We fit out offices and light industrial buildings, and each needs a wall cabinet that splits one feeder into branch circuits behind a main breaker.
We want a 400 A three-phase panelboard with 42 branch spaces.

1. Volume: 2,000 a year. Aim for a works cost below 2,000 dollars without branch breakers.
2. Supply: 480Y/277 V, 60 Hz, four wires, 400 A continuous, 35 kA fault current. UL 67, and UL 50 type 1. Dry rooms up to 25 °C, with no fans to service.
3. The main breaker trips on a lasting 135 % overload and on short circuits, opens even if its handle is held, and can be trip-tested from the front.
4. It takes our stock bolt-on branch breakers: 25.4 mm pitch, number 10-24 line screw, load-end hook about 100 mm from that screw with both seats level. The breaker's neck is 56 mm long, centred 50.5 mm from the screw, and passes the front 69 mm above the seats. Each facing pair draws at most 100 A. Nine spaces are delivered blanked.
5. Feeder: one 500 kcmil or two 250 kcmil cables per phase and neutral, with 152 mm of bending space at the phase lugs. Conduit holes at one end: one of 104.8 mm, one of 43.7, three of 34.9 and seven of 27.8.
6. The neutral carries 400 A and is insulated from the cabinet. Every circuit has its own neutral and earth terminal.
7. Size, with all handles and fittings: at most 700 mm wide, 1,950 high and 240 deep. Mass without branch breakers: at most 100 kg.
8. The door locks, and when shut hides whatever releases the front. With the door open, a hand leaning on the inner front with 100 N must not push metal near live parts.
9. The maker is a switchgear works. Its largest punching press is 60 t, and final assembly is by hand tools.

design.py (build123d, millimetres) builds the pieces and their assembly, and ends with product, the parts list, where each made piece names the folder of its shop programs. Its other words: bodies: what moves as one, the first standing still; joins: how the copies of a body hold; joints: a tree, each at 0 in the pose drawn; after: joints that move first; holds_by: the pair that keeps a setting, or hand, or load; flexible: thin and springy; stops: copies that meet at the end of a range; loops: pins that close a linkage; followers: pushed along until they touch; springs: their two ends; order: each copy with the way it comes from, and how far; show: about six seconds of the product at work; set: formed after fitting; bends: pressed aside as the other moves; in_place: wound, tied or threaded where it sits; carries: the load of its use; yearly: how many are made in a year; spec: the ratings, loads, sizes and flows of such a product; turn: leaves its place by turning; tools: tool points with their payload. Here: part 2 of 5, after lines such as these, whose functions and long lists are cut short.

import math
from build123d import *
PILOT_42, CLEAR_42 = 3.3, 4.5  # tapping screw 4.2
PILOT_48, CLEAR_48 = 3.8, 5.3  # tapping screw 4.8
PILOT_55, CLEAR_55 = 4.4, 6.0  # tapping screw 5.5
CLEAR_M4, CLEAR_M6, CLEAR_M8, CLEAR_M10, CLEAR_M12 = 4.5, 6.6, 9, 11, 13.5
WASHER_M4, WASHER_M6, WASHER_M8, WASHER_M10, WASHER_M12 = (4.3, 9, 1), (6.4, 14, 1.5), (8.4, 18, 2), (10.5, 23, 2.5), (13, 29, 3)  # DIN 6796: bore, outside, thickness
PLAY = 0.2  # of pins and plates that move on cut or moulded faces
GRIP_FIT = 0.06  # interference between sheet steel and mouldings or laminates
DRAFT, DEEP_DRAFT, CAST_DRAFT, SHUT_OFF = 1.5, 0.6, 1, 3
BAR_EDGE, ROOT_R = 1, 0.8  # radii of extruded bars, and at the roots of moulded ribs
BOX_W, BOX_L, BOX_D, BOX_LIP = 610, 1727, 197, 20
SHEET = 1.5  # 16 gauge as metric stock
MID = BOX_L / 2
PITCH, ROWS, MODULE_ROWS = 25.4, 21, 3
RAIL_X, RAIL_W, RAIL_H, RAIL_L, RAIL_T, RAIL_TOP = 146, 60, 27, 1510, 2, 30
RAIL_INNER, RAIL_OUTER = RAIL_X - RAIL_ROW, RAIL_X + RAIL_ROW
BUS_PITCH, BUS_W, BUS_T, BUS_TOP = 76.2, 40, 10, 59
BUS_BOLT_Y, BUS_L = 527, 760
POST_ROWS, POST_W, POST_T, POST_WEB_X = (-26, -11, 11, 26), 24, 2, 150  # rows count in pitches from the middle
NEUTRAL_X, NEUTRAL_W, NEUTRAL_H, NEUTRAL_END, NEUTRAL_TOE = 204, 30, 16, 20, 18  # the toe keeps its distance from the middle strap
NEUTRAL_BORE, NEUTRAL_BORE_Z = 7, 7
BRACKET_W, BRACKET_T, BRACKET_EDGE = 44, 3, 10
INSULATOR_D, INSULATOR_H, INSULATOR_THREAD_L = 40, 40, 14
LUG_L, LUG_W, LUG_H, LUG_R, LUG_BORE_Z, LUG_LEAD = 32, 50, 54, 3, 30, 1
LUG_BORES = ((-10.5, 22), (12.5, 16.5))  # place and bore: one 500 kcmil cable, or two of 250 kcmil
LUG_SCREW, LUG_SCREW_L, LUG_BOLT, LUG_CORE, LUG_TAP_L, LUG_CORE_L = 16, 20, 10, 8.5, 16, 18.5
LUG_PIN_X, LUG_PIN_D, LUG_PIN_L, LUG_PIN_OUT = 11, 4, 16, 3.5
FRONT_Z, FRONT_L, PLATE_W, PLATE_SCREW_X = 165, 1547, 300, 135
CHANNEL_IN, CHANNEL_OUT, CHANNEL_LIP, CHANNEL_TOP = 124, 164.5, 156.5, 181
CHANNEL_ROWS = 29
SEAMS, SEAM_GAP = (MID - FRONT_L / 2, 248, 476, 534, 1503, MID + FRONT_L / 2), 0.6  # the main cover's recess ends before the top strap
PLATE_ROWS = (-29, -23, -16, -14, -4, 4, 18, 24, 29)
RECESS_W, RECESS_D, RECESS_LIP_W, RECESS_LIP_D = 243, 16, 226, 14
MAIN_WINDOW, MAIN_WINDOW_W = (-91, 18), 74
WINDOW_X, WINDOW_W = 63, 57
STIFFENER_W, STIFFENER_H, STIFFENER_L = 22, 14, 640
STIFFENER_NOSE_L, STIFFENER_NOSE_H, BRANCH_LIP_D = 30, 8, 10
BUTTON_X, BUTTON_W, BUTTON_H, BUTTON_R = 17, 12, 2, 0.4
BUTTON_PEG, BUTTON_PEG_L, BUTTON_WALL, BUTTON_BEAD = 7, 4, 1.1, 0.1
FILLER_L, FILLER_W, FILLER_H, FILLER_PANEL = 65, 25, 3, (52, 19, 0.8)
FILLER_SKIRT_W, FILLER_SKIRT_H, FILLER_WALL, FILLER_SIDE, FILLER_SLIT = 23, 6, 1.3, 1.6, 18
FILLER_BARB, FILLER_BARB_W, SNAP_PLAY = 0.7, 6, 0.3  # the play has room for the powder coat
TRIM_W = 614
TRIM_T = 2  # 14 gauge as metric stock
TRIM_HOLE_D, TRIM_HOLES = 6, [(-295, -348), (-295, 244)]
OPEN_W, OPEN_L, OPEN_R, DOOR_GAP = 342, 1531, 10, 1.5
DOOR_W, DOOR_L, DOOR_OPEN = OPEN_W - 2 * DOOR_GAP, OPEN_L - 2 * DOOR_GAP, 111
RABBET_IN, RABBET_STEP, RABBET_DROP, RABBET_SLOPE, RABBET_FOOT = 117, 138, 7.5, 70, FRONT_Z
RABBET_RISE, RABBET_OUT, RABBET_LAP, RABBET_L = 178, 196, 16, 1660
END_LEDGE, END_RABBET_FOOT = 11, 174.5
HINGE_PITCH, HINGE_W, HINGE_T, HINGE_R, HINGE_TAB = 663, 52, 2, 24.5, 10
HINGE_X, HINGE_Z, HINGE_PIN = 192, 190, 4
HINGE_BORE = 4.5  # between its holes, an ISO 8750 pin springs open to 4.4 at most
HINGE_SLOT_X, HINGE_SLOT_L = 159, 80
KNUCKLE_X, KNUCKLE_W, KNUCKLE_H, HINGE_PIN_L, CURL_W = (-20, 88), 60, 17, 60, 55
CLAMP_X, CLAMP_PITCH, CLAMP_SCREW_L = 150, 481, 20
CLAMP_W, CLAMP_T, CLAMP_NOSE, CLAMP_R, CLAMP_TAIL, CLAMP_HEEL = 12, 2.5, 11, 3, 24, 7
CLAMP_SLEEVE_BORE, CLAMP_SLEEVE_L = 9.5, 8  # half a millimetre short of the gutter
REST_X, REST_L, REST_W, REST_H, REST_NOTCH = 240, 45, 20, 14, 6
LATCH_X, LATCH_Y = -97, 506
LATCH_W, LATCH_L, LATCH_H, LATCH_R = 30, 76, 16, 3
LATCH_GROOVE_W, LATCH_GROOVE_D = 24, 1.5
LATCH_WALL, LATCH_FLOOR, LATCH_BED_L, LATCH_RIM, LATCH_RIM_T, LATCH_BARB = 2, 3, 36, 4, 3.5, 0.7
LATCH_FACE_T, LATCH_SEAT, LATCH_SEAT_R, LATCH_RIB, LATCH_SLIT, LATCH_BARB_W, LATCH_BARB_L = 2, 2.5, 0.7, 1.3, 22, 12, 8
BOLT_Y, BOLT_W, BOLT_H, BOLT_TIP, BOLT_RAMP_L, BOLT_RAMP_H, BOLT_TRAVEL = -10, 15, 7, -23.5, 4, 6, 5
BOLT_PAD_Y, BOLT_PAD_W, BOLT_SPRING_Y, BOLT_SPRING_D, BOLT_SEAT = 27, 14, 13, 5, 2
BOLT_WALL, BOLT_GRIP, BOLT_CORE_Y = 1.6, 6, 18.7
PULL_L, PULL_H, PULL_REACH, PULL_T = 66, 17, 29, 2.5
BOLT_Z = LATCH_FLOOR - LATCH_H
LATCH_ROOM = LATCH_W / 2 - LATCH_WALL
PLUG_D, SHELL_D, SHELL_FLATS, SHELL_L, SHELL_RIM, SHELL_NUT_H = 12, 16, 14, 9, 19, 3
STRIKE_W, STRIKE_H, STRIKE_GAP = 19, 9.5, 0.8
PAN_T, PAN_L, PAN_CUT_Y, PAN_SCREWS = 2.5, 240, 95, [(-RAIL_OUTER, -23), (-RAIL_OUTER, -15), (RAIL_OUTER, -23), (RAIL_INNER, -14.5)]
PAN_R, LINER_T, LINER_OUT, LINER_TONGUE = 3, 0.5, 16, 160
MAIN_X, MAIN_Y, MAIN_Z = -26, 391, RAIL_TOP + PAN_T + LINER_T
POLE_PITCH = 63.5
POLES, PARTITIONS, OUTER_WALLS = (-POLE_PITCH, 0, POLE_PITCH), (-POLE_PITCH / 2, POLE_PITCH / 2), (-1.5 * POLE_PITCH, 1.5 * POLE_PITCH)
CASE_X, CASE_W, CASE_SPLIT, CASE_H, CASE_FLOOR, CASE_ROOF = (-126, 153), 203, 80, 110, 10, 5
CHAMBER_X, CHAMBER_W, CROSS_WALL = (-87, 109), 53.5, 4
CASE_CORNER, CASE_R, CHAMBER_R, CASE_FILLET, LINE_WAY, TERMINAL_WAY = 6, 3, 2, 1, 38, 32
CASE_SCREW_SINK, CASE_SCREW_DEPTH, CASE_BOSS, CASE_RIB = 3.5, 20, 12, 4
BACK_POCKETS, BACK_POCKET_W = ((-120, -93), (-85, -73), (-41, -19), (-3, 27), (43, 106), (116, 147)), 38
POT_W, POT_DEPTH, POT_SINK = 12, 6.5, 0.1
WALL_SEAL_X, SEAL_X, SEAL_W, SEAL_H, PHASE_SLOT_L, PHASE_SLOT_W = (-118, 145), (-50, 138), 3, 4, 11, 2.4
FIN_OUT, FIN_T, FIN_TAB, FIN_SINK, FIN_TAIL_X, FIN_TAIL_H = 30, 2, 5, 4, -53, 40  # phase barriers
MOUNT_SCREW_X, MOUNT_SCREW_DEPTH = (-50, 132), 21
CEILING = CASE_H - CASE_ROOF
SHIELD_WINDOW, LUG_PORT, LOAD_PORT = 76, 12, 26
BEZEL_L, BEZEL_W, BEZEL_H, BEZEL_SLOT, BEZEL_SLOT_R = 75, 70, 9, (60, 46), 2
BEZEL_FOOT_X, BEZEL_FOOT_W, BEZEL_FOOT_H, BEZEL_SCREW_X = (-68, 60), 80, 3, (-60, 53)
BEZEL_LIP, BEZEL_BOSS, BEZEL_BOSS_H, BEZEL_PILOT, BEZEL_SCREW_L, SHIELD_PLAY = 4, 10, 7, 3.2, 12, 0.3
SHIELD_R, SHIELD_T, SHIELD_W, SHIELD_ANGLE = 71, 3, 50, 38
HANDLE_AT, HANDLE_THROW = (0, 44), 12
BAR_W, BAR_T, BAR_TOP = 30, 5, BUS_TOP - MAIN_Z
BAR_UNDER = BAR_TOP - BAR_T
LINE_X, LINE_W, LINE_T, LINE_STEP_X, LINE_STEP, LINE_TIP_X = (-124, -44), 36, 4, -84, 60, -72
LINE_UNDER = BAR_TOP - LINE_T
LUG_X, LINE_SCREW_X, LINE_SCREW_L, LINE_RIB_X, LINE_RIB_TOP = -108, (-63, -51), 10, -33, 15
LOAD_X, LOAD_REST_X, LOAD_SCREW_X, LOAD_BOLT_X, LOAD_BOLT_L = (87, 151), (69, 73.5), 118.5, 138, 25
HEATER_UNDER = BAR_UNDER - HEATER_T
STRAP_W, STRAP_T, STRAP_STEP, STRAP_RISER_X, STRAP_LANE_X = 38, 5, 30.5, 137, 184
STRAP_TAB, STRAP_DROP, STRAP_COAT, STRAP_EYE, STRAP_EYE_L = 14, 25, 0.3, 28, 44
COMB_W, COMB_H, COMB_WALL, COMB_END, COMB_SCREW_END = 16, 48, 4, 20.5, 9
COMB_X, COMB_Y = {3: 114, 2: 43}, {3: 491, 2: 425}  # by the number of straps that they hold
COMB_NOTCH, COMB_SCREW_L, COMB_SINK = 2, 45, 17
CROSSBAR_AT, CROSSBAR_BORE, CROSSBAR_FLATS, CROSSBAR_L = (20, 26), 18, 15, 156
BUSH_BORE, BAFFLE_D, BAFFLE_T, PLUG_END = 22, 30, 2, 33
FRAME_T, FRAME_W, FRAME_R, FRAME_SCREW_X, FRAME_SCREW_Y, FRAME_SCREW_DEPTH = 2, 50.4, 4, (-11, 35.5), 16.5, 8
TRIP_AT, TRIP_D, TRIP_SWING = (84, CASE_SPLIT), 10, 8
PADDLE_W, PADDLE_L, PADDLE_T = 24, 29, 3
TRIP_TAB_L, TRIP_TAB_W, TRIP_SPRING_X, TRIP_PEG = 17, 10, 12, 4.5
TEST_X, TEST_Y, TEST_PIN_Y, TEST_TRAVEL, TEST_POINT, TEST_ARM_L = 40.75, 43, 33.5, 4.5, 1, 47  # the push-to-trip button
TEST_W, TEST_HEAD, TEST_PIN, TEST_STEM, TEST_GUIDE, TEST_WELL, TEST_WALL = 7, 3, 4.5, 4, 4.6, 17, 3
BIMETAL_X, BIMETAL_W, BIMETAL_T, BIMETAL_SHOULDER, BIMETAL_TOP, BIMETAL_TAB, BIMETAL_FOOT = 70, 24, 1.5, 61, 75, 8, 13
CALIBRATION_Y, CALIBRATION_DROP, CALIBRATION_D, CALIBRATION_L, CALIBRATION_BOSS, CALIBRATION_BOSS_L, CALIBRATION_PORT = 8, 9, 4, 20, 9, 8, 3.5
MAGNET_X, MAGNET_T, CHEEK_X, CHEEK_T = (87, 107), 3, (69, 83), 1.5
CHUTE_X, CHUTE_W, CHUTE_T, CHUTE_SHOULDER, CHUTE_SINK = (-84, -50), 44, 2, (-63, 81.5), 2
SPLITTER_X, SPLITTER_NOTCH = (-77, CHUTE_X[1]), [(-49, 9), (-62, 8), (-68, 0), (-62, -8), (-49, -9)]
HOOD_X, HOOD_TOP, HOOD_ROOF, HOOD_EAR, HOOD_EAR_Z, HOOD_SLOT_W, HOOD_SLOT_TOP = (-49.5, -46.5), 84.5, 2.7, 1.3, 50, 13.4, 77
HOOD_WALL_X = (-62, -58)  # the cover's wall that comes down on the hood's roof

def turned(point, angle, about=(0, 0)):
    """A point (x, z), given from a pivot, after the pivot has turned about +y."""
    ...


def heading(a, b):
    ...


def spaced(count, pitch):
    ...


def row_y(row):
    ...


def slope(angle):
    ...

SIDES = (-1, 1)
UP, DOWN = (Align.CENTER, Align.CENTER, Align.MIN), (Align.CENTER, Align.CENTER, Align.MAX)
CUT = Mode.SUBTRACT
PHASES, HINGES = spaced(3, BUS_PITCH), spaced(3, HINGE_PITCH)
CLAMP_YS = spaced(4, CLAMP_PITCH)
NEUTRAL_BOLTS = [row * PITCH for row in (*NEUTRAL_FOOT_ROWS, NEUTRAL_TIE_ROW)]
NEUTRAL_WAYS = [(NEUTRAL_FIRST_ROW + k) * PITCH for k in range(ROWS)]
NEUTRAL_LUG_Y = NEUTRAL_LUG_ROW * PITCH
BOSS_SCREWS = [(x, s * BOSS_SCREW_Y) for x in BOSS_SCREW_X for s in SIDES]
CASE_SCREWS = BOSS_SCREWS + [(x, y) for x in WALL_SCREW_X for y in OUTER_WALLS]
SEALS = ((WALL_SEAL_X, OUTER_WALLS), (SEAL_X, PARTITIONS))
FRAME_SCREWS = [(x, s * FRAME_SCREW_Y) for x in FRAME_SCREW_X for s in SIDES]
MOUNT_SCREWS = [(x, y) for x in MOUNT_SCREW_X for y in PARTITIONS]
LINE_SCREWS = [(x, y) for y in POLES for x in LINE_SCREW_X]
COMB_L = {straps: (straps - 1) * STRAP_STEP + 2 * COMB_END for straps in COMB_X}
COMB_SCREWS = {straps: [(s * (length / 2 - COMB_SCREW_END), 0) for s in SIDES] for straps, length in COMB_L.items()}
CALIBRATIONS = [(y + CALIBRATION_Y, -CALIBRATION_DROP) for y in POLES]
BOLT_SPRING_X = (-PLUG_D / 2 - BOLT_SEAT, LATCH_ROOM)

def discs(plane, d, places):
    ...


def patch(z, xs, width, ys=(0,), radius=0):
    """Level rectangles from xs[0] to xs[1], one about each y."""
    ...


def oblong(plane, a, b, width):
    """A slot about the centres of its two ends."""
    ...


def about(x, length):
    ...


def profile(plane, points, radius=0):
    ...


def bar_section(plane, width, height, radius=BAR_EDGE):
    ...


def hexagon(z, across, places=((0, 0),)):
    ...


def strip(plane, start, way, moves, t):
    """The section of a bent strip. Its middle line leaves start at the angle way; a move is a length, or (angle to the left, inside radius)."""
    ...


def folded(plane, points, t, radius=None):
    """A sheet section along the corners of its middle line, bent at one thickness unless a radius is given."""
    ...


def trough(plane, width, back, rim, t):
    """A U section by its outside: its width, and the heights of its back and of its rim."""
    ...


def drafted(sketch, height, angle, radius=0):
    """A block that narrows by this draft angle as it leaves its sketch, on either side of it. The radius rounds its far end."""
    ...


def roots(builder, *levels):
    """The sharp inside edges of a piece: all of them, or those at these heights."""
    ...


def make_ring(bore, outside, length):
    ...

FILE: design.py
def make_breaker_pan():
    """Between the rails, its far edge is cut back from the bus bars' ends."""
    with BuildPart() as pan:
        extrude(patch(0, about(0, 2 * RAIL_X + RAIL_W), PAN_L), PAN_T)
        extrude(patch(0, about(0, 2 * RAIL_X - RAIL_W), PAN_L - 2 * PAN_CUT_Y, [PAN_L / 2]), PAN_T, mode=CUT)
        fillet(pan.edges().filter_by(Axis.Z), PAN_R)
        extrude(discs(Plane.XY, CLEAR_48, [(x, row_y(row) - MAIN_Y) for x, row in PAN_SCREWS]), PAN_T, mode=CUT)
        extrude(discs(Plane.XY, CLEAR_55, [(MAIN_X + x, y) for x, y in MOUNT_SCREWS]), PAN_T, mode=CUT)
    return pan.part


def make_breaker_liner():
    """Insulates the pan from the breaker's terminals and from the gas of its vents."""
    with BuildPart() as liner:
        extrude(patch(0, CASE_X, CASE_W), LINER_T)
        extrude(patch(0, (CASE_X[0] - LINER_OUT, CASE_X[1] + LINER_OUT), LINER_TONGUE), LINER_T)
        fillet(liner.edges().filter_by(Axis.Z), CASE_CORNER)
        extrude(discs(Plane.XY, CLEAR_55, MOUNT_SCREWS), LINER_T, mode=CUT)
    return liner.part


def make_main_strap(phase):
    """From a load terminal round the breaker's end to its bus bar. Phase 2 lies flat; 1 and 0 step up and pass over it, with an eye for the socket over each bolt below.
    Phases run A, B, C from the top pole down and from the left bar to the right, to UL 67."""
    pole_y, bus_x, bus_y = POLES[2 - phase], PHASES[phase], BUS_BOLT_Y - MAIN_Y
    bolt_x, rise, low = MAIN_X + LOAD_BOLT_X, (2 - phase) * STRAP_STEP, STRAP_T / 2
    legs = ((pole_y, bolt_x - STRAP_TAB, STRAP_RISER_X), (bus_y, bus_x - BUS_W / 2, bus_x + STRAP_DROP))
    with BuildPart() as strap:
        extrude(patch(rise, about(STRAP_LANE_X, STRAP_W), bus_y - pole_y + STRAP_W, [(pole_y + bus_y) / 2], radius=2 * STRAP_T), STRAP_T)
        for y, toe, riser in legs:
            step = [(riser, low), (riser, low + rise)] if rise else []
            extrude(folded(Plane.XZ.offset(-y), [(toe, low), *step, (STRAP_LANE_X, low + rise)], STRAP_T), STRAP_W / 2, both=True)
        inner = STRAP_LANE_X - STRAP_W / 2
        fillet(strap.edges().filter_by(Axis.Z).filter_by_position(Axis.X, *about(inner, PLAY)), STRAP_T)
        for x in PHASES[phase + 1:]:
            extrude(patch(rise, about(x, STRAP_EYE_L), STRAP_W + STRAP_EYE, [bus_y], 2 * STRAP_T), STRAP_T)
            extrude(discs(Plane.XY.offset(rise), STRAP_EYE, [(x, bus_y)]), STRAP_T, mode=CUT)
        for straps in COMB_X:
            with Locations(Pos(inner, COMB_Y[straps] - MAIN_Y), Pos(COMB_X[straps], bus_y - STRAP_W / 2) * Rot(0, 0, 90)):
                Box(2 * COMB_NOTCH, COMB_W + 2 * STRAP_COAT, STRAP_T + rise, align=UP, mode=CUT)
        extrude(discs(Plane.XY, CLEAR_M10, [(bolt_x, pole_y)]), STRAP_T, mode=CUT)
        extrude(discs(Plane.XY, CLEAR_M12, [(bus_x, bus_y)]), STRAP_T, mode=CUT)
    return strap.part


def make_main_strap_a():
    return make_main_strap(0)


def make_main_strap_b():
    return make_main_strap(1)


def make_main_strap_c():
    return make_main_strap(2)


def comb_block(straps):
    return drafted(patch(0, about(0, COMB_L[straps]), COMB_W, radius=CASE_R), COMB_H, DEEP_DRAFT, CASE_FILLET)


def comb_pockets(straps):
    """In its back: the teeth's hollows, and wells for the screws' heads."""
    hollows = [patch(COMB_H, about(x, STRAP_STEP - STRAP_T - 2 * COMB_WALL), COMB_W - 2 * COMB_WALL, radius=CASE_R) for x in spaced(straps - 1, STRAP_STEP)]
    wells = discs(Plane.XY.offset(COMB_H), PAN_HEADS[4.8][0] + 1, COMB_SCREWS[straps])
    return [*(drafted(hollow, COMB_WALL - COMB_H, DEEP_DRAFT, CASE_FILLET) for hollow in hollows), drafted(wells, -COMB_SINK, DEEP_DRAFT)]


def make_strap_comb(straps=3):
    """Slides over the straps and holds them at their pitch in a short circuit. The comb bar shuts it, and lies in the straps' notches."""
    slot = STRAP_W - COMB_NOTCH + 2 * STRAP_COAT
    with BuildPart() as comb:
        add(comb_block(straps))
        for x in spaced(straps, STRAP_STEP):
            add(drafted(patch(slot, about(x, STRAP_T + 2 * STRAP_COAT), 2 * COMB_W), -slot, -DEEP_DRAFT), mode=CUT)
        add(comb_pockets(straps), mode=CUT)
        add(drafted(discs(Plane.XY.offset(COMB_H - COMB_SINK), CLEAR_48, COMB_SCREWS[straps]), COMB_SINK - COMB_H, -DEEP_DRAFT), mode=CUT)
    return comb.part


def make_comb_bar(straps=3):
    with BuildPart() as bar:
        Box(COMB_L[straps], COMB_W, COMB_W, align=DOWN)
        extrude(discs(Plane.XY, PILOT_48, COMB_SCREWS[straps]), -COMB_W, mode=CUT)
    return bar.part


def make_short_comb():
    return make_strap_comb(2)


def make_short_comb_bar():
    return make_comb_bar(2)


def make_neutral_bracket():
    reach = RAIL_OUTER - NEUTRAL_X
    with BuildPart() as bracket:
        extrude(patch(0, (reach - BRACKET_EDGE, INSULATOR_D / 2), BRACKET_W, radius=4), BRACKET_T)
        extrude(discs(Plane.XY, CLEAR_48, [(reach, y) for y in spaced(2, PITCH)]), BRACKET_T, mode=CUT)
        extrude(discs(Plane.XY, CLEAR_M8, [(0, 0)]), BRACKET_T, mode=CUT)
    return bracket.part


def make_neutral_bar():
    """Its near end takes the feeder's lug, on whichever side the feeder enters."""
    start, end = NEUTRAL_LUG_Y - NEUTRAL_TOE, NEUTRAL_BOLTS[-1] + NEUTRAL_END
    with BuildPart() as bar:
        extrude(bar_section(Plane.XZ.offset(-start), NEUTRAL_W, NEUTRAL_H), end - start, dir=(0, 1, 0))
        extrude(discs(Plane.YZ, NEUTRAL_BORE, [(y, NEUTRAL_BORE_Z) for y in NEUTRAL_WAYS]), NEUTRAL_W, both=True, mode=CUT)
        extrude(discs(Plane.XY.offset(NEUTRAL_BORE_Z), 6, [(0, y) for y in NEUTRAL_WAYS]), NEUTRAL_H, mode=CUT)  # M6
        for d, ys in ((CLEAR_M8, NEUTRAL_BOLTS), (CLEAR_M10, [NEUTRAL_LUG_Y]), (LUG_PIN_D + PLAY, [NEUTRAL_LUG_Y + LUG_PIN_X])):
            extrude(discs(Plane.XY, d, [(0, y) for y in ys]), NEUTRAL_H, mode=CUT)
    return bar.part


def make_neutral_cross_bar():
    with BuildPart() as bar:
        extrude(bar_section(Plane.YZ, BUS_W, BUS_T), NEUTRAL_X + NEUTRAL_END, both=True)
        extrude(discs(Plane.XY, CLEAR_M8, [(s * NEUTRAL_X, 0) for s in SIDES]), BUS_T, mode=CUT)
    return bar.part


def make_lug():
    """The cables enter from -x. A spring pin beside the bolt keeps it from turning when the wire screws are tightened."""
    with BuildPart() as lug:
        extrude(bar_section(Plane.YZ, LUG_W, LUG_H, LUG_R), LUG_L / 2, both=True)
        for y, d in LUG_BORES:
            with Locations(Plane((-LUG_L / 2, y, LUG_BORE_Z), z_dir=(-1, 0, 0))):
                CounterSinkHole(d / 2, d / 2 + LUG_LEAD, counter_sink_angle=90)
            extrude(discs(Plane.XY.offset(LUG_BORE_Z), LUG_SCREW, [(0, y)]), LUG_H, mode=CUT)  # M16
        Cylinder(LUG_CORE / 2, LUG_CORE_L, align=UP, mode=CUT)
        Cylinder(LUG_BOLT / 2, LUG_TAP_L, align=UP, mode=CUT)  # M10
        extrude(discs(Plane.XY, LUG_PIN_D, [(LUG_PIN_X, 0)]), LUG_PIN_L - LUG_PIN_OUT, mode=CUT)
    return lug.part


# ---- Dead front


def make_side_channel():
    x, low, high = CHANNEL_OUT - SHEET / 2, -1.5 * SHEET, CHANNEL_TOP - FRONT_Z - SHEET / 2
    rows = [row for row in range(-CHANNEL_ROWS, CHANNEL_ROWS + 1) if row not in POST_ROWS]
    with BuildPart() as channel:
        extrude(folded(Plane.XZ, [(CHANNEL_IN, low), (x, low), (x, high), (CHANNEL_LIP, high)], SHEET), FRONT_L / 2, both=True)
        extrude(discs(Plane.XY, PILOT_42, [(PLATE_SCREW_X, row * PITCH) for row in rows]), -2 * SHEET, mode=CUT)
        extrude(discs(Plane.XY, CLEAR_48, [(PLATE_SCREW_X, row * PITCH) for row in POST_ROWS]), -2 * SHEET, mode=CUT)
    return channel.part


def plate_length(k):
    return SEAMS[k + 1] - SEAMS[k] - SEAM_GAP


def plate_holes(k):
    """The screw holes of the k-th plate, whose origin is on its face at its near edge."""
    ys = [row_y(row) - SEAMS[k] for row in PLATE_ROWS + POST_ROWS if SEAMS[k] < row_y(row) < SEAMS[k + 1]]
    return discs(Plane.XY, CLEAR_48, [(s * PLATE_SCREW_X, y) for s in SIDES for y in ys])


def make_near_blank():
    length, z = plate_length(0), -SHEET / 2
    flat = length - 2.5 * SHEET
    with BuildPart() as plate:
        extrude(patch(0, about(0, PLATE_W), flat, [flat / 2]), -SHEET)
        extrude(folded(Plane.YZ, [(0, z), (length + z, z), (length + z, -RECESS_LIP_D)], SHEET), RECESS_LIP_W / 2, both=True)
        extrude(plate_holes(0), -SHEET, mode=CUT)
    return plate.part


def make_main_cover():
    x, high, low = (RECESS_W - SHEET) / 2, -SHEET / 2, -RECESS_D - SHEET / 2
    with BuildPart() as plate:
        extrude(folded(Plane.XZ, [(-PLATE_W / 2, high), (-x, high), (-x, low), (x, low), (x, high), (PLATE_W / 2, high)], SHEET), plate_length(1), dir=(0, 1, 0))
        extrude(patch(-RECESS_D, MAIN_WINDOW, MAIN_WINDOW_W, [MAIN_Y - SEAMS[1]]), -SHEET, mode=CUT)
        extrude(plate_holes(1), -SHEET, mode=CUT)
    return plate.part


def make_nameplate_strip():
    length, z = plate_length(2), -SHEET / 2
    flat = length - 2.5 * SHEET
    with BuildPart() as plate:
        extrude(patch(0, about(0, PLATE_W), flat, [length - flat / 2]), -SHEET)
        extrude(folded(Plane.YZ, [(length, z), (-z, z), (-z, -RECESS_LIP_D)], SHEET), RECESS_LIP_W / 2, both=True)
        extrude(plate_holes(2), -SHEET, mode=CUT)
    return plate.part


def make_branch_plate():
    """The lip at its near edge stiffens the band before the windows."""
    length, middle, z = plate_length(3), MID - SEAMS[3], -SHEET / 2
    flat = length - 2.5 * SHEET
    with BuildPart() as plate:
        extrude(patch(0, about(0, PLATE_W), flat, [length - flat / 2]), -SHEET)
        extrude(folded(Plane.YZ, [(length, z), (-z, z), (-z, -BRANCH_LIP_D)], SHEET), RECESS_W / 2, both=True)
        for side in SIDES:
            extrude(patch(0, about(side * WINDOW_X, WINDOW_W), ROWS * PITCH, [middle]), -SHEET, mode=CUT)
            extrude(discs(Plane.XY, BUTTON_PEG, [(side * BUTTON_X, middle + y) for y in spaced(ROWS, PITCH)]), -SHEET, mode=CUT)
        extrude(plate_holes(3), -SHEET, mode=CUT)
    return plate.part


def make_centre_stiffener():
    """Behind the strip between the windows, so that a hand cannot press it toward the bus."""
    with BuildPart() as stiffener:
        extrude(trough(Plane.XZ, STIFFENER_W, 0, -STIFFENER_H, SHEET), STIFFENER_L / 2, both=True)
        # Shallow ends, as the near one lies over the top strap
        extrude(patch(-STIFFENER_H, about(0, 2 * STIFFENER_W), 2 * STIFFENER_NOSE_L, [s * STIFFENER_L / 2 for s in SIDES]), STIFFENER_H - STIFFENER_NOSE_H, mode=CUT)
    return stiffener.part


def make_far_blank():
    with BuildPart() as plate:
        extrude(patch(0, about(0, PLATE_W), plate_length(4), [plate_length(4) / 2]), -SHEET)
        extrude(plate_holes(4), -SHEET, mode=CUT)
    return plate.part


def make_number_button():
    """Its hollow peg is tight in the hole, and swells behind the plate. A groove rounds the peg's root and lets the head sit flat."""
    radius, bore = (BUTTON_PEG + GRIP_FIT) / 2, BUTTON_PEG / 2 - BUTTON_WALL
    peg = [(bore, 0), (radius, 0), (radius, -SHEET), (radius + BUTTON_BEAD, -SHEET - 0.5), (radius - 0.3, -BUTTON_PEG_L), (bore + 0.1, -BUTTON_PEG_L)]
    with BuildPart() as button:
        extrude(patch(0, about(0, BUTTON_W), BUTTON_W, radius=1.5), BUTTON_H, taper=5)
        fillet(button.edges().group_by(Axis.Z)[-1], BUTTON_R)
        revolve(profile(Plane.XZ, peg), Axis.Z)
        Torus(radius + BUTTON_R, BUTTON_R, mode=CUT)
        fillet(roots(button, 0), BUTTON_R)
    return button.part


def filler_room():
    mouth = patch(-FILLER_SKIRT_H, about(0, WINDOW_W - 2 * FILLER_WALL), FILLER_SKIRT_W - 2 * FILLER_SIDE, radius=1)
    return drafted(mouth, FILLER_SKIRT_H, DEEP_DRAFT, ROOT_R)


def make_filler():
    """Each end of its skirt is slit free of the plate, and springs in while its barb passes the window's edge."""
    x, catch = WINDOW_W / 2 - PLAY, -SHEET - SNAP_PLAY
    root = x - FILLER_WALL / 2
    barb = [(root, catch), (x + FILLER_BARB, catch), (x + FILLER_BARB, catch - FILLER_BARB), (root, -FILLER_SKIRT_H)]
    with BuildPart() as filler:
        extrude(patch(0, about(0, FILLER_L), FILLER_W, radius=1), FILLER_H, taper=DRAFT)
        fillet(filler.edges().group_by(Axis.Z)[-1], 0.4)
        add(drafted(patch(FILLER_H, about(0, FILLER_PANEL[0]), FILLER_PANEL[1], radius=1), -FILLER_PANEL[2], 5, 0.7), mode=CUT)
        add(drafted(patch(0, about(0, 2 * x), FILLER_SKIRT_W, radius=1.5), -FILLER_SKIRT_H, DEEP_DRAFT))
        fillet(roots(filler, 0), ROOT_R)
        add(filler_room(), mode=CUT)
        for side in SIDES:
            extrude(patch(0, (side * x, side * FILLER_L), FILLER_W), catch, mode=CUT)
            extrude(patch(0, about(side * x, 4 * FILLER_WALL), FILLER_SLIT), catch, mode=CUT)
            extrude(profile(Plane.XZ, [(side * px, pz) for px, pz in barb]), FILLER_BARB_W / 2, both=True)
    return filler.part


# ---- Front; the origin of trim, side rabbets and door is in the middle of the trim's back


def make_trim():
    with BuildPart() as trim:
        extrude(patch(0, about(0, TRIM_W), BOX_L, radius=1), TRIM_T)
        extrude(patch(0, about(0, OPEN_W), OPEN_L, radius=OPEN_R), TRIM_T, mode=CUT)
        extrude(discs(Plane.XY, TRIM_HOLE_D, TRIM_HOLES), TRIM_T, mode=CUT)
    return trim.part


def make_side_rabbet(side):
    """Weld flange, a gutter for the clamp screws' heads, the door's ledge, and a wall that the clamps draw down onto the dead front."""
    high, low, run, wall = -SHEET / 2, -SHEET / 2 - RABBET_DROP, RABBET_DROP / slope(RABBET_SLOPE), RABBET_IN + SHEET / 2
    line = [(RABBET_OUT, high), (RABBET_RISE, high), (RABBET_RISE - run, low), (RABBET_STEP + run, low), (RABBET_STEP, high), (wall, high), (wall, RABBET_FOOT - BOX_D)]
    with BuildPart() as rabbet:
        extrude(folded(Plane.XZ, [(side * x, z) for x, z in line], SHEET), RABBET_L / 2, both=True)
        extrude(discs(Plane.XY.offset(low), CLEAR_M6, [(side * CLAMP_X, y) for y in CLAMP_YS]), SHEET, both=True, mode=CUT)
    return rabbet.part


def make_latch_rabbet():
    with BuildPart() as rabbet:
        add(make_side_rabbet(-1))
        extrude(patch(BOLT_Z + BOLT_H + STRIKE_GAP, about(-RABBET_IN, 4 * SHEET), STRIKE_W, [s * LATCH_Y + BOLT_Y for s in SIDES]), -STRIKE_H, mode=CUT)
    return rabbet.part


def make_hinge_rabbet():
    with BuildPart() as rabbet:
        add(make_side_rabbet(1))
        extrude(patch(0, (HINGE_SLOT_X, RABBET_OUT), HINGE_SLOT_L, HINGES), -RABBET_DROP - SHEET, mode=CUT)
    return rabbet.part


def make_end_rabbet():
    y, z = END_LEDGE - SHEET / 2, -SHEET / 2
    with BuildPart() as rabbet:
        extrude(folded(Plane.YZ, [(-RABBET_LAP, z), (y, z), (y, END_RABBET_FOOT - BOX_D)], SHEET), RABBET_IN - 0.5, both=True)
    return rabbet.part


def make_trim_rest():
    """Its notch hooks over the bottom end wall's flange and carries the front while the clamps are set."""
    with BuildPart() as rest:
        extrude(folded(Plane.XZ, [(REST_W, -SHEET / 2), (0, -SHEET / 2), (0, -REST_H)], SHEET), REST_L, dir=(0, 1, 0))
        extrude(profile(Plane.YZ, [(0, -2.5 * SHEET), (-REST_NOTCH, -3.5 * SHEET), (-REST_NOTCH, -REST_H), (0, -REST_H)]), SHEET / 2, both=True)
    return rest.part


def make_hinge_bracket():
    """A channel on the trim's back. It carries the pin, and the edge of its web stops the open door."""
    with BuildPart() as bracket:
        extrude(trough(Plane.YZ.offset(KNUCKLE_X[0]), KNUCKLE_W, 0, -KNUCKLE_H, HINGE_T), KNUCKLE_X[1] - KNUCKLE_X[0], dir=(1, 0, 0))
        extrude(discs(Plane.XZ, HINGE_PIN, [(0, HINGE_Z - BOX_D)]), KNUCKLE_W, both=True, mode=CUT)
    return bracket.part


def hinge_line():
    """Start and moves of the shut strap about its pin: tab, gooseneck, leg and curl. With the door open, the leg meets the bracket's web."""
    t, rise = HINGE_T, BOX_D - HINGE_Z
    bend, neck, curl = 1.5 * t, HINGE_R + t / 2, (HINGE_BORE + t) / 2
    edge = (KNUCKLE_X[0], rise - t)
    tab_reach, leg_reach = math.hypot(neck + bend, t), math.hypot(neck - bend, t)
    tab_z = rise - t / 2
    first = 180 - math.degrees(math.asin((tab_z - bend) / tab_reach) - math.asin(t / tab_reach))
    leg_way = DOOR_OPEN + heading(edge, (0, 0)) + math.degrees(math.asin((curl + t / 2) / math.hypot(*edge)))
    last = leg_way + 180 - math.degrees(math.asin((bend + curl) / leg_reach) + math.asin(t / leg_reach))
    start = (-math.sqrt(tab_reach**2 - (tab_z - bend) ** 2) - HINGE_TAB, tab_z)
    leg = math.sqrt(leg_reach**2 - (bend + curl) ** 2)
    return start, [HINGE_TAB, (first - 270, t), t, (last - first, HINGE_R), t, (leg_way + 270 - last, t), leg, (-280, HINGE_BORE / 2)]


def make_hinge_strap():
    """Its curl is wider than the rest, and carries the door's weight on the bracket's wall."""
    start, moves = hinge_line()
    leg_way = sum(move[0] for move in moves[:-1] if isinstance(move, tuple))
    with BuildPart() as strap:
        extrude(strip(Plane.XZ, start, 0, moves[:-1], HINGE_T), HINGE_W / 2, both=True)
        extrude(strip(Plane.XZ, turned((0, (HINGE_BORE + HINGE_T) / 2), -leg_way), leg_way, moves[-1:], HINGE_T), CURL_W / 2, both=True)
    return strap.part


def make_trim_clamp():
    """Tightening turns it clockwise, nose under the channel's lip, until its heel butts square on the lip's edge; the screw then draws it up.
    Slackening turns it back by half a turn, until the heel's other side meets the lip."""
    half, stop, z = CLAMP_W / 2, CHANNEL_LIP - CLAMP_X, -CLAMP_T / 2
    with BuildPart() as clamp:
        extrude(patch(0, (-half, CLAMP_NOSE), CLAMP_W, radius=CLAMP_R), -CLAMP_T)
        extrude(folded(Plane.YZ.offset(-half), [(0, z), (CLAMP_TAIL, z), (CLAMP_TAIL, CLAMP_HEEL)], CLAMP_T), half + stop, dir=(1, 0, 0))
        fillet(roots(clamp, z), CLAMP_T / 2)
        Cylinder(CLEAR_M6 / 2, CLAMP_T, align=DOWN, mode=CUT)
    return clamp.part


def make_clamp_sleeve():
    """Stands round the clamp's spring and stops the clamp before its screw can bend the channel's lip far."""
    return make_ring(CLAMP_SLEEVE_BORE, CLAMP_W, CLAMP_SLEEVE_L)


def make_door():
    with BuildPart() as door:
        extrude(patch(0, about(0, DOOR_W), DOOR_L, radius=OPEN_R - DOOR_GAP), TRIM_T)
        extrude(patch(0, about(LATCH_X, LATCH_W + 2 * PLAY), LATCH_L + 2 * PLAY, [s * LATCH_Y for s in SIDES], LATCH_R), TRIM_T, mode=CUT)
    return door.part


def latch_room():
    """Its floor steps up over the groove in the back, as a bed for the bolt."""
    floor, top, length = LATCH_WALL - LATCH_H, TRIM_T + LATCH_RIM_T, LATCH_L - 2 * LATCH_WALL
    with BuildPart() as room:
        add(drafted(patch(floor, about(0, 2 * LATCH_ROOM), length, radius=1), top - floor, -DEEP_DRAFT))
        fillet(room.edges().group_by(Axis.Z)[0], ROOT_R)
        add(drafted(patch(BOLT_Z, about(0, LATCH_W), LATCH_BED_L), floor - BOLT_Z, -45), mode=CUT)
    return room.part


def pull_line():
    """The middle line of the finger lip, which leans away from the lock."""
    x, top = LATCH_W / 2 + LATCH_RIM - PULL_T / 2, TRIM_T + PULL_H - PULL_T / 2
    return [(x, 0), (x + top * slope(SHUT_OFF), top), (PULL_REACH, top)]


def pull_block():
    return drafted(patch(TRIM_T, (0, 2 * PULL_REACH), PULL_L), PULL_H, SHUT_OFF)


def make_latch_body():
    """Its end walls are slit under the rim, and spring in while their barbs pass the door.
    The fingers hook under its lip and pull the door while the thumb holds the bolt back."""
    top, room_l = TRIM_T + LATCH_RIM_T, LATCH_L - 2 * LATCH_WALL
    cheeks = [s * BOLT_SPRING_Y + y for s in SIDES for y in spaced(2, BOLT_SPRING_D + LATCH_RIB + 2 * PLAY)]
    with BuildPart() as lip:
        extrude(folded(Plane.XZ, pull_line(), PULL_T), PULL_L, both=True)
        add(pull_block(), mode=Mode.INTERSECT)
    with BuildPart() as body:
        add(drafted(patch(TRIM_T, about(0, LATCH_W), LATCH_L, radius=LATCH_R), -LATCH_H - TRIM_T, DEEP_DRAFT))
        extrude(patch(TRIM_T, about(0, LATCH_W + 2 * LATCH_RIM), LATCH_L + 2 * LATCH_RIM, radius=LATCH_R + LATCH_RIM), LATCH_RIM_T, taper=DRAFT)
        fillet(body.edges().group_by(Axis.Z)[0] + body.edges().group_by(Axis.Z)[-1], 1)
        add(lip.part)
        for side in SIDES:
            y = side * LATCH_L / 2
            tip = y + side * LATCH_BARB
            extrude(profile(Plane.YZ, [(y - side, -SNAP_PLAY), (tip, -SNAP_PLAY), (tip, -SNAP_PLAY - LATCH_BARB), (y - side, -LATCH_BARB_L)]), LATCH_BARB_W / 2, both=True)
        extrude(patch(TRIM_T, about(0, LATCH_SLIT), LATCH_L + 2 * LATCH_RIM), -TRIM_T - SNAP_PLAY, mode=CUT)
        add(latch_room(), mode=CUT)
        add(drafted(patch(top, about(0, 2 * (LATCH_ROOM + LATCH_SEAT)), room_l + 2 * LATCH_SEAT, radius=2), -LATCH_FACE_T, DEEP_DRAFT, LATCH_SEAT_R), mode=CUT)
        add(drafted(patch(-LATCH_H, about(0, 2 * LATCH_W), LATCH_GROOVE_W), LATCH_GROOVE_D, 10, ROOT_R), mode=CUT)
        extrude(patch(BOLT_Z, (-LATCH_W, 0), BOLT_W + 2 * PLAY, [BOLT_Y]), BOLT_H + PLAY, mode=CUT)
        extrude(discs(Plane.XY, PLUG_D + 2 * PLAY, [(0, 0)]), -LATCH_H, mode=CUT)
        extrude(patch(BOLT_Z, (PLUG_D / 2, LATCH_ROOM + 1), LATCH_RIB, cheeks), BOLT_SPRING_D, taper=DEEP_DRAFT)  # troughs for the springs
    return body.part


def lock_section(z, play=0):
    with BuildSketch(Plane.XY.offset(z)) as section:
        Circle((SHELL_D + play) / 2)
        Rectangle(SHELL_FLATS + play, 2 * SHELL_D, mode=Mode.INTERSECT)
    return section.sketch


def make_latch_face():
    under = TRIM_T + LATCH_RIM_T - LATCH_FACE_T
    with BuildPart() as face:
        extrude(patch(under, about(0, 2 * (LATCH_ROOM + LATCH_SEAT) - PLAY), LATCH_L - 2 * (LATCH_WALL - LATCH_SEAT) - PLAY, radius=2), LATCH_FACE_T)
        fillet(face.edges().group_by(Axis.Z)[0], LATCH_SEAT_R)  # this edge is welded into the body, and has no bead to melt
        extrude(lock_section(under, PLAY), LATCH_FACE_T, mode=CUT)  # the flats take the key's torque
        extrude(patch(under, (1 - LATCH_ROOM, BOLT_TRAVEL - PLUG_D / 2), BOLT_PAD_W - 2, [s * BOLT_PAD_Y for s in SIDES], 0.6), LATCH_FACE_T, mode=CUT)
        add(drafted(patch(under, (1, LATCH_ROOM - 1), LATCH_RIB, [s * BOLT_SPRING_Y for s in SIDES]), BOLT_Z + BOLT_SPRING_D + 2 * PLAY - under, DEEP_DRAFT))  # keeps the springs down
        fillet(roots(face, under), LATCH_RIB / 3)
    return face.part


def bolt_cores():
    """The hollows under the finger pads, and in the bar beside the springs."""
    xs, shallow = (BOLT_WALL - LATCH_ROOM, -PLUG_D / 2 - BOLT_WALL), BOLT_H - BOLT_WALL
    between = 2 * (BOLT_SPRING_Y - BOLT_WALL - PLAY) - BOLT_SPRING_D
    hollows = ((BOLT_PAD_W - 2 * BOLT_WALL, spaced(2, 2 * BOLT_PAD_Y), TRIM_T - BOLT_Z), (2 * BOLT_WALL, spaced(2, 2 * BOLT_CORE_Y), shallow), (between, [0], shallow))
    return [drafted(patch(BOLT_Z, xs, width, ys, 1), depth, 2 * CAST_DRAFT, 0.4) for width, ys, depth in hollows]


def make_latch_bolt():
    back, top, under = -PLUG_D / 2, BOLT_Z + BOLT_H, TRIM_T + LATCH_RIM_T - LATCH_FACE_T - PLAY
    pads = [s * BOLT_PAD_Y for s in SIDES]
    with BuildPart() as bolt:
        extrude(patch(BOLT_Z, (BOLT_TIP, back), BOLT_W, [BOLT_Y], 1), BOLT_H, taper=CAST_DRAFT)
        extrude(profile(Plane.XZ, [(BOLT_TIP, BOLT_Z), (BOLT_TIP + BOLT_RAMP_L, BOLT_Z), (BOLT_TIP, BOLT_Z + BOLT_RAMP_H)]), LATCH_L / 2, both=True, mode=CUT)
        extrude(patch(BOLT_Z, (-LATCH_ROOM, back), 2 * BOLT_PAD_Y), BOLT_H, taper=CAST_DRAFT)
        extrude(patch(BOLT_Z, (-LATCH_ROOM, back), BOLT_PAD_W, pads, 1), under - BOLT_Z, taper=CAST_DRAFT)
        extrude(patch(under, (2 - LATCH_ROOM, back - 2 * PLAY), BOLT_PAD_W - 2 - 2 * PLAY, pads, 1), LATCH_FACE_T + BOLT_GRIP, taper=DRAFT)  # finger pads
        fillet(bolt.edges().group_by(Axis.Z)[-1], 0.6)
        add(drafted(patch(BOLT_Z, (BOLT_SPRING_X[0], 0), BOLT_SPRING_D + 4 * PLAY, [s * BOLT_SPRING_Y for s in SIDES], 0.4), BOLT_H, -DRAFT), mode=CUT)
        add(drafted(patch(top, (BOLT_TIP + BOLT_RAMP_L, -LATCH_ROOM), BOLT_W - 3 * BOLT_WALL, [BOLT_Y], 1), BOLT_WALL + 1 - BOLT_H, 3 * CAST_DRAFT, 0.4), mode=CUT)
        add(bolt_cores(), mode=CUT)
    return bolt.part


# ---- Main breaker: case


def bays():
    """Each pole's lug bay, chamber and load bay, along x."""
    return (CASE_X[0] - 5, CHAMBER_X[0] - CROSS_WALL), CHAMBER_X, (CHAMBER_X[1] + CROSS_WALL, CASE_X[1] + 5)


def case_half(z):
    """The outside of base or cover, from the split to the level z."""
    return drafted(patch(CASE_SPLIT, CASE_X, CASE_W, radius=CASE_CORNER), z - CASE_SPLIT, DEEP_DRAFT, CASE_FILLET)

def phase_slots(z):
    """Slots in the partitions' ends, from the level z to the split, lengthen the creepage between the terminals. They take the phase barriers, and grooves take their tails."""
    tail = math.copysign(FIN_TAIL_H / 2 + PLAY, z - CASE_SPLIT)
    groove = drafted(patch(CASE_SPLIT + tail, (CASE_X[0], FIN_TAIL_X + PLAY), PHASE_SLOT_W, PARTITIONS), -tail, -DEEP_DRAFT)
    return [groove, *(drafted(patch(z, about(x, 2 * PHASE_SLOT_L), PHASE_SLOT_W, PARTITIONS), CASE_SPLIT - z, -DEEP_DRAFT) for x in CASE_X)]


def screw_bosses(z):
    """Beside the partitions, from the split to the level z, so that no screw crosses the joint between two poles."""
    return drafted(discs(Plane.XY.offset(CASE_SPLIT), CASE_BOSS, BOSS_SCREWS), z - CASE_SPLIT, -DEEP_DRAFT)


def pot_well():
    return drafted(oblong(Plane.XY, *[(x, 0) for x in LINE_SCREW_X], POT_W), POT_DEPTH, SHUT_OFF)


def back_pockets():
    pockets = [drafted(patch(0, xs, BACK_POCKET_W, POLES, CASE_R), CASE_FLOOR - CASE_ROOF, SHUT_OFF, CASE_FILLET) for xs in BACK_POCKETS]
    return pockets + [Pos(0, y, 0) * pot_well() for y in POLES]


def make_breaker_base():
    """Its outer walls are held at their rims by the cover's tongues, and bear 10 bar of arc gas at 30 MPa."""
    split, floor, rest = Plane.XY.offset(CASE_SPLIT), Plane.XY.offset(CASE_FLOOR), Plane.XY.offset(BAR_UNDER)
    (nut_af, _, nut_h), (axle_x, axle_z) = HEXAGONS[10], CROSSBAR_AT
    nuts, slot_end = [(LOAD_BOLT_X, y) for y in POLES], CASE_X[0] + PHASE_SLOT_L
    grooves = [y + s * (CHUTE_W + CHUTE_T) / 2 for y in POLES for s in SIDES]
    with BuildPart() as base:
        add(case_half(0))
        for xs in bays():
            add(drafted(patch(CASE_SPLIT, xs, CHAMBER_W, POLES, CHAMBER_R), CASE_FLOOR - CASE_SPLIT, DEEP_DRAFT, CASE_FILLET), mode=CUT)
        for x, width, sill in zip(CASE_X, (LINE_WAY, TERMINAL_WAY), (LINE_UNDER, BAR_UNDER)):
            add(drafted(patch(CASE_SPLIT, (x, 0), width, POLES), sill - CASE_SPLIT, DEEP_DRAFT), mode=CUT)
        add(phase_slots(CASE_FLOOR), mode=CUT)
        add(drafted(patch(CASE_FLOOR, (slot_end - FIN_TAB - 2 * PLAY, slot_end), PHASE_SLOT_W, PARTITIONS), -FIN_SINK - PLAY, DEEP_DRAFT), mode=CUT)
        add(back_pockets(), mode=CUT)
        add(screw_bosses(CASE_FLOOR))
        # A rib parts the line terminals from the mechanism; bosses carry the heaters and the load terminals
        for seat in (
            patch(LINE_RIB_TOP, about(LINE_RIB_X, CASE_RIB), 2 * POLE_PITCH + CHAMBER_W),
            patch(HEATER_UNDER - CHEEK_T, LOAD_REST_X, BIMETAL_W, POLES, CASE_FILLET),
            patch(BAR_UNDER, (CHAMBER_X[1] + CROSS_WALL / 2, LOAD_BOLT_X), CASE_BOSS, POLES),
            discs(rest, LOAD_PORT - 1, nuts),
        ):
            add(drafted(seat, CASE_FLOOR - seat.bounding_box().max.Z, -DRAFT))
        extrude(discs(rest, PILOT_48, [(LOAD_SCREW_X, y) for y in POLES]), CASE_FLOOR - BAR_UNDER - 1, mode=CUT)
        add(drafted(hexagon(BAR_UNDER, nut_af + 2 * PLAY, nuts), -nut_h, DEEP_DRAFT), mode=CUT)
        add(drafted(discs(rest, CLEAR_M10, nuts), WASHER_M10[2] + STRAP_T + BAR_T - LOAD_BOLT_L - 1, DEEP_DRAFT), mode=CUT)
        # Bearings for the crossbar's bushes and the trip bar; grooves for the baffles, the cover's tongues, the arc chutes and their hoods
        extrude(discs(Plane.XZ, BUSH_BORE + PLAY, [CROSSBAR_AT]), POLE_PITCH, both=True, mode=CUT)
        add(drafted(patch(axle_z, about(axle_x, BUSH_BORE + PLAY), 2 * POLE_PITCH), CASE_SPLIT - axle_z, -DEEP_DRAFT), mode=CUT)
        add(drafted(patch(axle_z - BAFFLE_D / 2 - PLAY, about(axle_x, BAFFLE_D + PLAY), BAFFLE_T + 4 * PLAY, PARTITIONS), CASE_SPLIT, -DEEP_DRAFT), mode=CUT)
        extrude(discs(Plane.XZ, TRIP_D + PLAY, [TRIP_AT]), POLE_PITCH, both=True, mode=CUT)
        for (start, end), walls in SEALS:
            add(drafted(patch(CASE_SPLIT, (start - PLAY, end + PLAY), SEAL_W + 2 * PLAY, walls, 1), -SEAL_H - PLAY, DRAFT), mode=CUT)
        add(drafted(patch(HOOD_EAR_Z - PLAY, (HOOD_X[0] - PLAY, HOOD_X[1] + PLAY), CHAMBER_W + 2 * (HOOD_EAR + PLAY), POLES), CASE_SPLIT - HOOD_EAR_Z + PLAY, -DEEP_DRAFT), mode=CUT)
        extrude(patch(CASE_FLOOR, (CHUTE_X[0] - PLAY, CHUTE_X[1] + PLAY), CHUTE_T + 2 * PLAY, grooves), -CHUTE_SINK, mode=CUT)
        # Screw holes
        extrude(discs(floor, PILOT_42, FRAME_SCREWS), -FRAME_SCREW_DEPTH, mode=CUT)
        add(drafted(discs(split.offset(-CASE_SCREW_DEPTH), PILOT_42, CASE_SCREWS), CASE_SCREW_DEPTH, -DEEP_DRAFT), mode=CUT)
        extrude(discs(floor, CLEAR_M4, LINE_SCREWS), -CASE_FLOOR, mode=CUT)
        add(drafted(discs(Plane.XY.offset(MOUNT_SCREW_DEPTH), PILOT_55, MOUNT_SCREWS), -MOUNT_SCREW_DEPTH, -DEEP_DRAFT), mode=CUT)
    return base.part


def cover_counterbores():
    """For the screws' heads, and for the trip button and its spring."""
    top, width = Plane.XY.offset(CASE_H), TEST_W + 3 * PLAY
    return [
        drafted(discs(top, PAN_HEADS[4.2][0] + 1, CASE_SCREWS), -CASE_SCREW_SINK, DRAFT),
        drafted(oblong(top, (TEST_X, TEST_PIN_Y), (TEST_X, TEST_Y), width), -TEST_HEAD - TEST_TRAVEL, DEEP_DRAFT),
        drafted(discs(top, TEST_W + PLAY, [(TEST_X, TEST_Y)]), -TEST_WELL, DEEP_DRAFT),
    ]


def bearing_plug():
    """The upper half of a crossbar bearing, with a blade that runs in the baffle's groove."""
    axle, high = (0, CROSSBAR_AT[1]), CASE_SPLIT - PLUG_END
    rim, half = BAFFLE_D / 2 + PLAY, BAFFLE_T / 2 + 2 * PLAY
    flare = half + rim * slope(SHUT_OFF)
    with BuildPart() as plug:
        add(drafted(patch(PLUG_END, about(0, BUSH_BORE), POLE_PITCH - CHAMBER_W - 2 * high * slope(DEEP_DRAFT) - 2 * PLAY, radius=CASE_FILLET), high, -DEEP_DRAFT))
        add(drafted(patch(PLUG_END, about(0, BAFFLE_D + PLAY), BAFFLE_T + 3 * PLAY), high, -DEEP_DRAFT))
        extrude(discs(Plane.XZ, BUSH_BORE + PLAY, [axle]), CHAMBER_W, both=True, mode=CUT)
        revolve(profile(Plane.XY.offset(axle[1]), [(0, -flare), (rim, -half), (rim, half), (0, flare)]), Axis((0, 0, axle[1]), (0, 1, 0)), mode=CUT)
    return plug.part


def make_breaker_cover(drilled=True):
    top, ceiling, bezel_screws = Plane.XY.offset(CASE_H), Plane.XY.offset(CEILING), [(x, 0) for x in BEZEL_SCREW_X]
    peg_end = turned((TRIP_SPRING_X + TRIP_PEG / 2, PADDLE_T / 2), -TRIP_SWING, TRIP_AT)[1]
    lug_bay, (rear, front), load_bay = bays()
    axle_x, guide_end = CROSSBAR_AT[0], TEST_WELL + 2 * TEST_WALL
    with BuildPart() as cover:
        add(case_half(CASE_H))
        for xs in (lug_bay, (rear, HOOD_WALL_X[0]), (HOOD_WALL_X[1], front), load_bay):
            add(drafted(patch(CASE_SPLIT, xs, CHAMBER_W, POLES, CHAMBER_R), CEILING - CASE_SPLIT, DEEP_DRAFT, CASE_FILLET), mode=CUT)
        add(drafted(patch(CASE_SPLIT, CHUTE_X, CHAMBER_W, POLES), HOOD_TOP + PLAY - CASE_SPLIT, DEEP_DRAFT), mode=CUT)
        add(drafted(patch(CASE_SPLIT, (CASE_X[0], SPLITTER_X[0]), LINE_WAY, POLES), CEILING - CASE_SPLIT - CASE_ROOF, DEEP_DRAFT, CHAMBER_R), mode=CUT)  # arc vents
        add(phase_slots(CEILING), mode=CUT)
        add(screw_bosses(CEILING))
        # Tongues keep the arc's gas from the next pole, and close the base's walls over the crossbar's bushes, their baffles and the load terminals
        for xs, walls in SEALS:
            add(drafted(patch(CASE_SPLIT, xs, SEAL_W, walls, 1), -SEAL_H, DRAFT))
        with Locations(*[(axle_x, y, 0) for y in PARTITIONS]):
            add(bearing_plug())
        add(drafted(patch(CASE_SPLIT, (CHAMBER_X[1], CHAMBER_X[1] + CROSS_WALL), TERMINAL_WAY - 2 * PLAY, POLES), BAR_TOP + 2 * PLAY - CASE_SPLIT, DEEP_DRAFT))
        extrude(discs(Plane.XZ, TRIP_D + PLAY, [TRIP_AT]), POLE_PITCH, both=True, mode=CUT)
        add(drafted(patch(CASE_SPLIT, about(TRIP_AT[0], TRIP_D + PLAY), 2 * POLE_PITCH), -SEAL_H, -DRAFT), mode=CUT)
        add(drafted(discs(Plane.XY.offset(peg_end), TRIP_PEG, [(TRIP_AT[0] + TRIP_SPRING_X, 0)]), CEILING - peg_end, -DEEP_DRAFT))  # spring guide and trip bar stop
        add(drafted(discs(ceiling, BEZEL_BOSS, bezel_screws), -BEZEL_BOSS_H, DRAFT, CASE_FILLET))
        extrude(discs(top, BEZEL_PILOT, bezel_screws), BEZEL_FOOT_H - BEZEL_SCREW_L - 1, mode=CUT)
        add(drafted(oblong(ceiling, (TEST_X, TEST_Y - TEST_W), (TEST_X, TEST_Y), TEST_W + 2 * TEST_WALL + 1), CASE_ROOF - guide_end, DRAFT, CASE_FILLET))
        extrude(discs(top, TEST_GUIDE, [(TEST_X, TEST_Y)]), -guide_end, mode=CUT)
        # Window for the handle, and ports over the terminals' screws
        extrude(patch(CEILING, about(0, SHIELD_WINDOW), SHIELD_W + 4 * PLAY, radius=CHAMBER_R), CASE_ROOF, taper=DRAFT, mode=CUT)
        extrude(discs(ceiling, LUG_PORT, [(LUG_X, y + bore_y) for y in POLES for bore_y, _ in LUG_BORES]), CASE_ROOF, taper=DRAFT, mode=CUT)
        extrude(discs(ceiling, LOAD_PORT, [(LOAD_BOLT_X, y) for y in POLES]), CASE_ROOF, taper=DRAFT, mode=CUT)
        extrude(discs(Plane.XY.offset(CASE_SPLIT - SEAL_H), CLEAR_48, CASE_SCREWS), CASE_H - CASE_SPLIT + SEAL_H, taper=DEEP_DRAFT, mode=CUT)
        add(cover_counterbores(), mode=CUT)
        if drilled:  # the key reaches the calibration screws through the load bays, with the breaker shut and under current
            extrude(discs(Plane.YZ.offset(front), CALIBRATION_PORT, [(y, TRIP_AT[1] + z) for y, z in CALIBRATIONS]), CROSS_WALL, mode=CUT)
    return cover.part


def make_phase_barrier():
    """Stands out between two line lugs; its tail bars the case's joint past lugs and arc chutes. The cover keeps its tab down in the base's floor."""
    tip, root, top = CASE_X[0] - FIN_OUT, CASE_X[0] + PHASE_SLOT_L - PLAY, CEILING - PLAY
    low, high = about(CASE_SPLIT, FIN_TAIL_H)
    edge = [(tip, CASE_FLOOR), (root - FIN_TAB, CASE_FLOOR), (root - FIN_TAB, CASE_FLOOR - FIN_SINK), (root, CASE_FLOOR - FIN_SINK),
            (root, low), (FIN_TAIL_X, low), (FIN_TAIL_X, high), (root, high), (root, top), (tip, top)]
    with BuildPart() as fin:
        extrude(profile(Plane.XZ, edge), FIN_T / 2, both=True)
        fillet(fin.edges().filter_by(Axis.Y).group_by(Axis.X)[0], 2 * CASE_R)
    return fin.part


def make_screw_seal():
    """Epoxy, poured 3.2 deep over the live heads of a pole's line screws. It also locks them."""
    with BuildPart() as seal:
        add(pot_well())
        extrude(patch(0, LINE_X, BACK_POCKET_W), POT_SINK, mode=CUT)
        with Locations(*[Pos(x, 0, POT_DEPTH) * OVER for x in LINE_SCREW_X]):
            Cylinder(WASHER_M4[1] / 2, WASHER_M4[2], align=UP, mode=CUT)
            add(Pos(0, 0, WASHER_M4[2]) * make_button_screw(), mode=CUT)
    return seal.part


def bezel_slot():
    return drafted(patch(BEZEL_H, about(0, BEZEL_SLOT[0]), BEZEL_SLOT[1], radius=BEZEL_SLOT_R), -BEZEL_H - BEZEL_LIP, DRAFT)


def shield_room():
    """The escutcheon's hollow, which follows the handle's shield."""
    with BuildPart() as room:
        extrude(discs(Plane.XZ, 2 * (SHIELD_R + SHIELD_PLAY), [(0, HANDLE_AT[1] - CASE_H)]), SHIELD_W, both=True)
        extrude(patch(-BEZEL_LIP, about(0, SHIELD_WINDOW), SHIELD_W + 3 * SHIELD_PLAY), BEZEL_LIP + BEZEL_H, taper=DEEP_DRAFT, mode=Mode.INTERSECT)
    return room.part
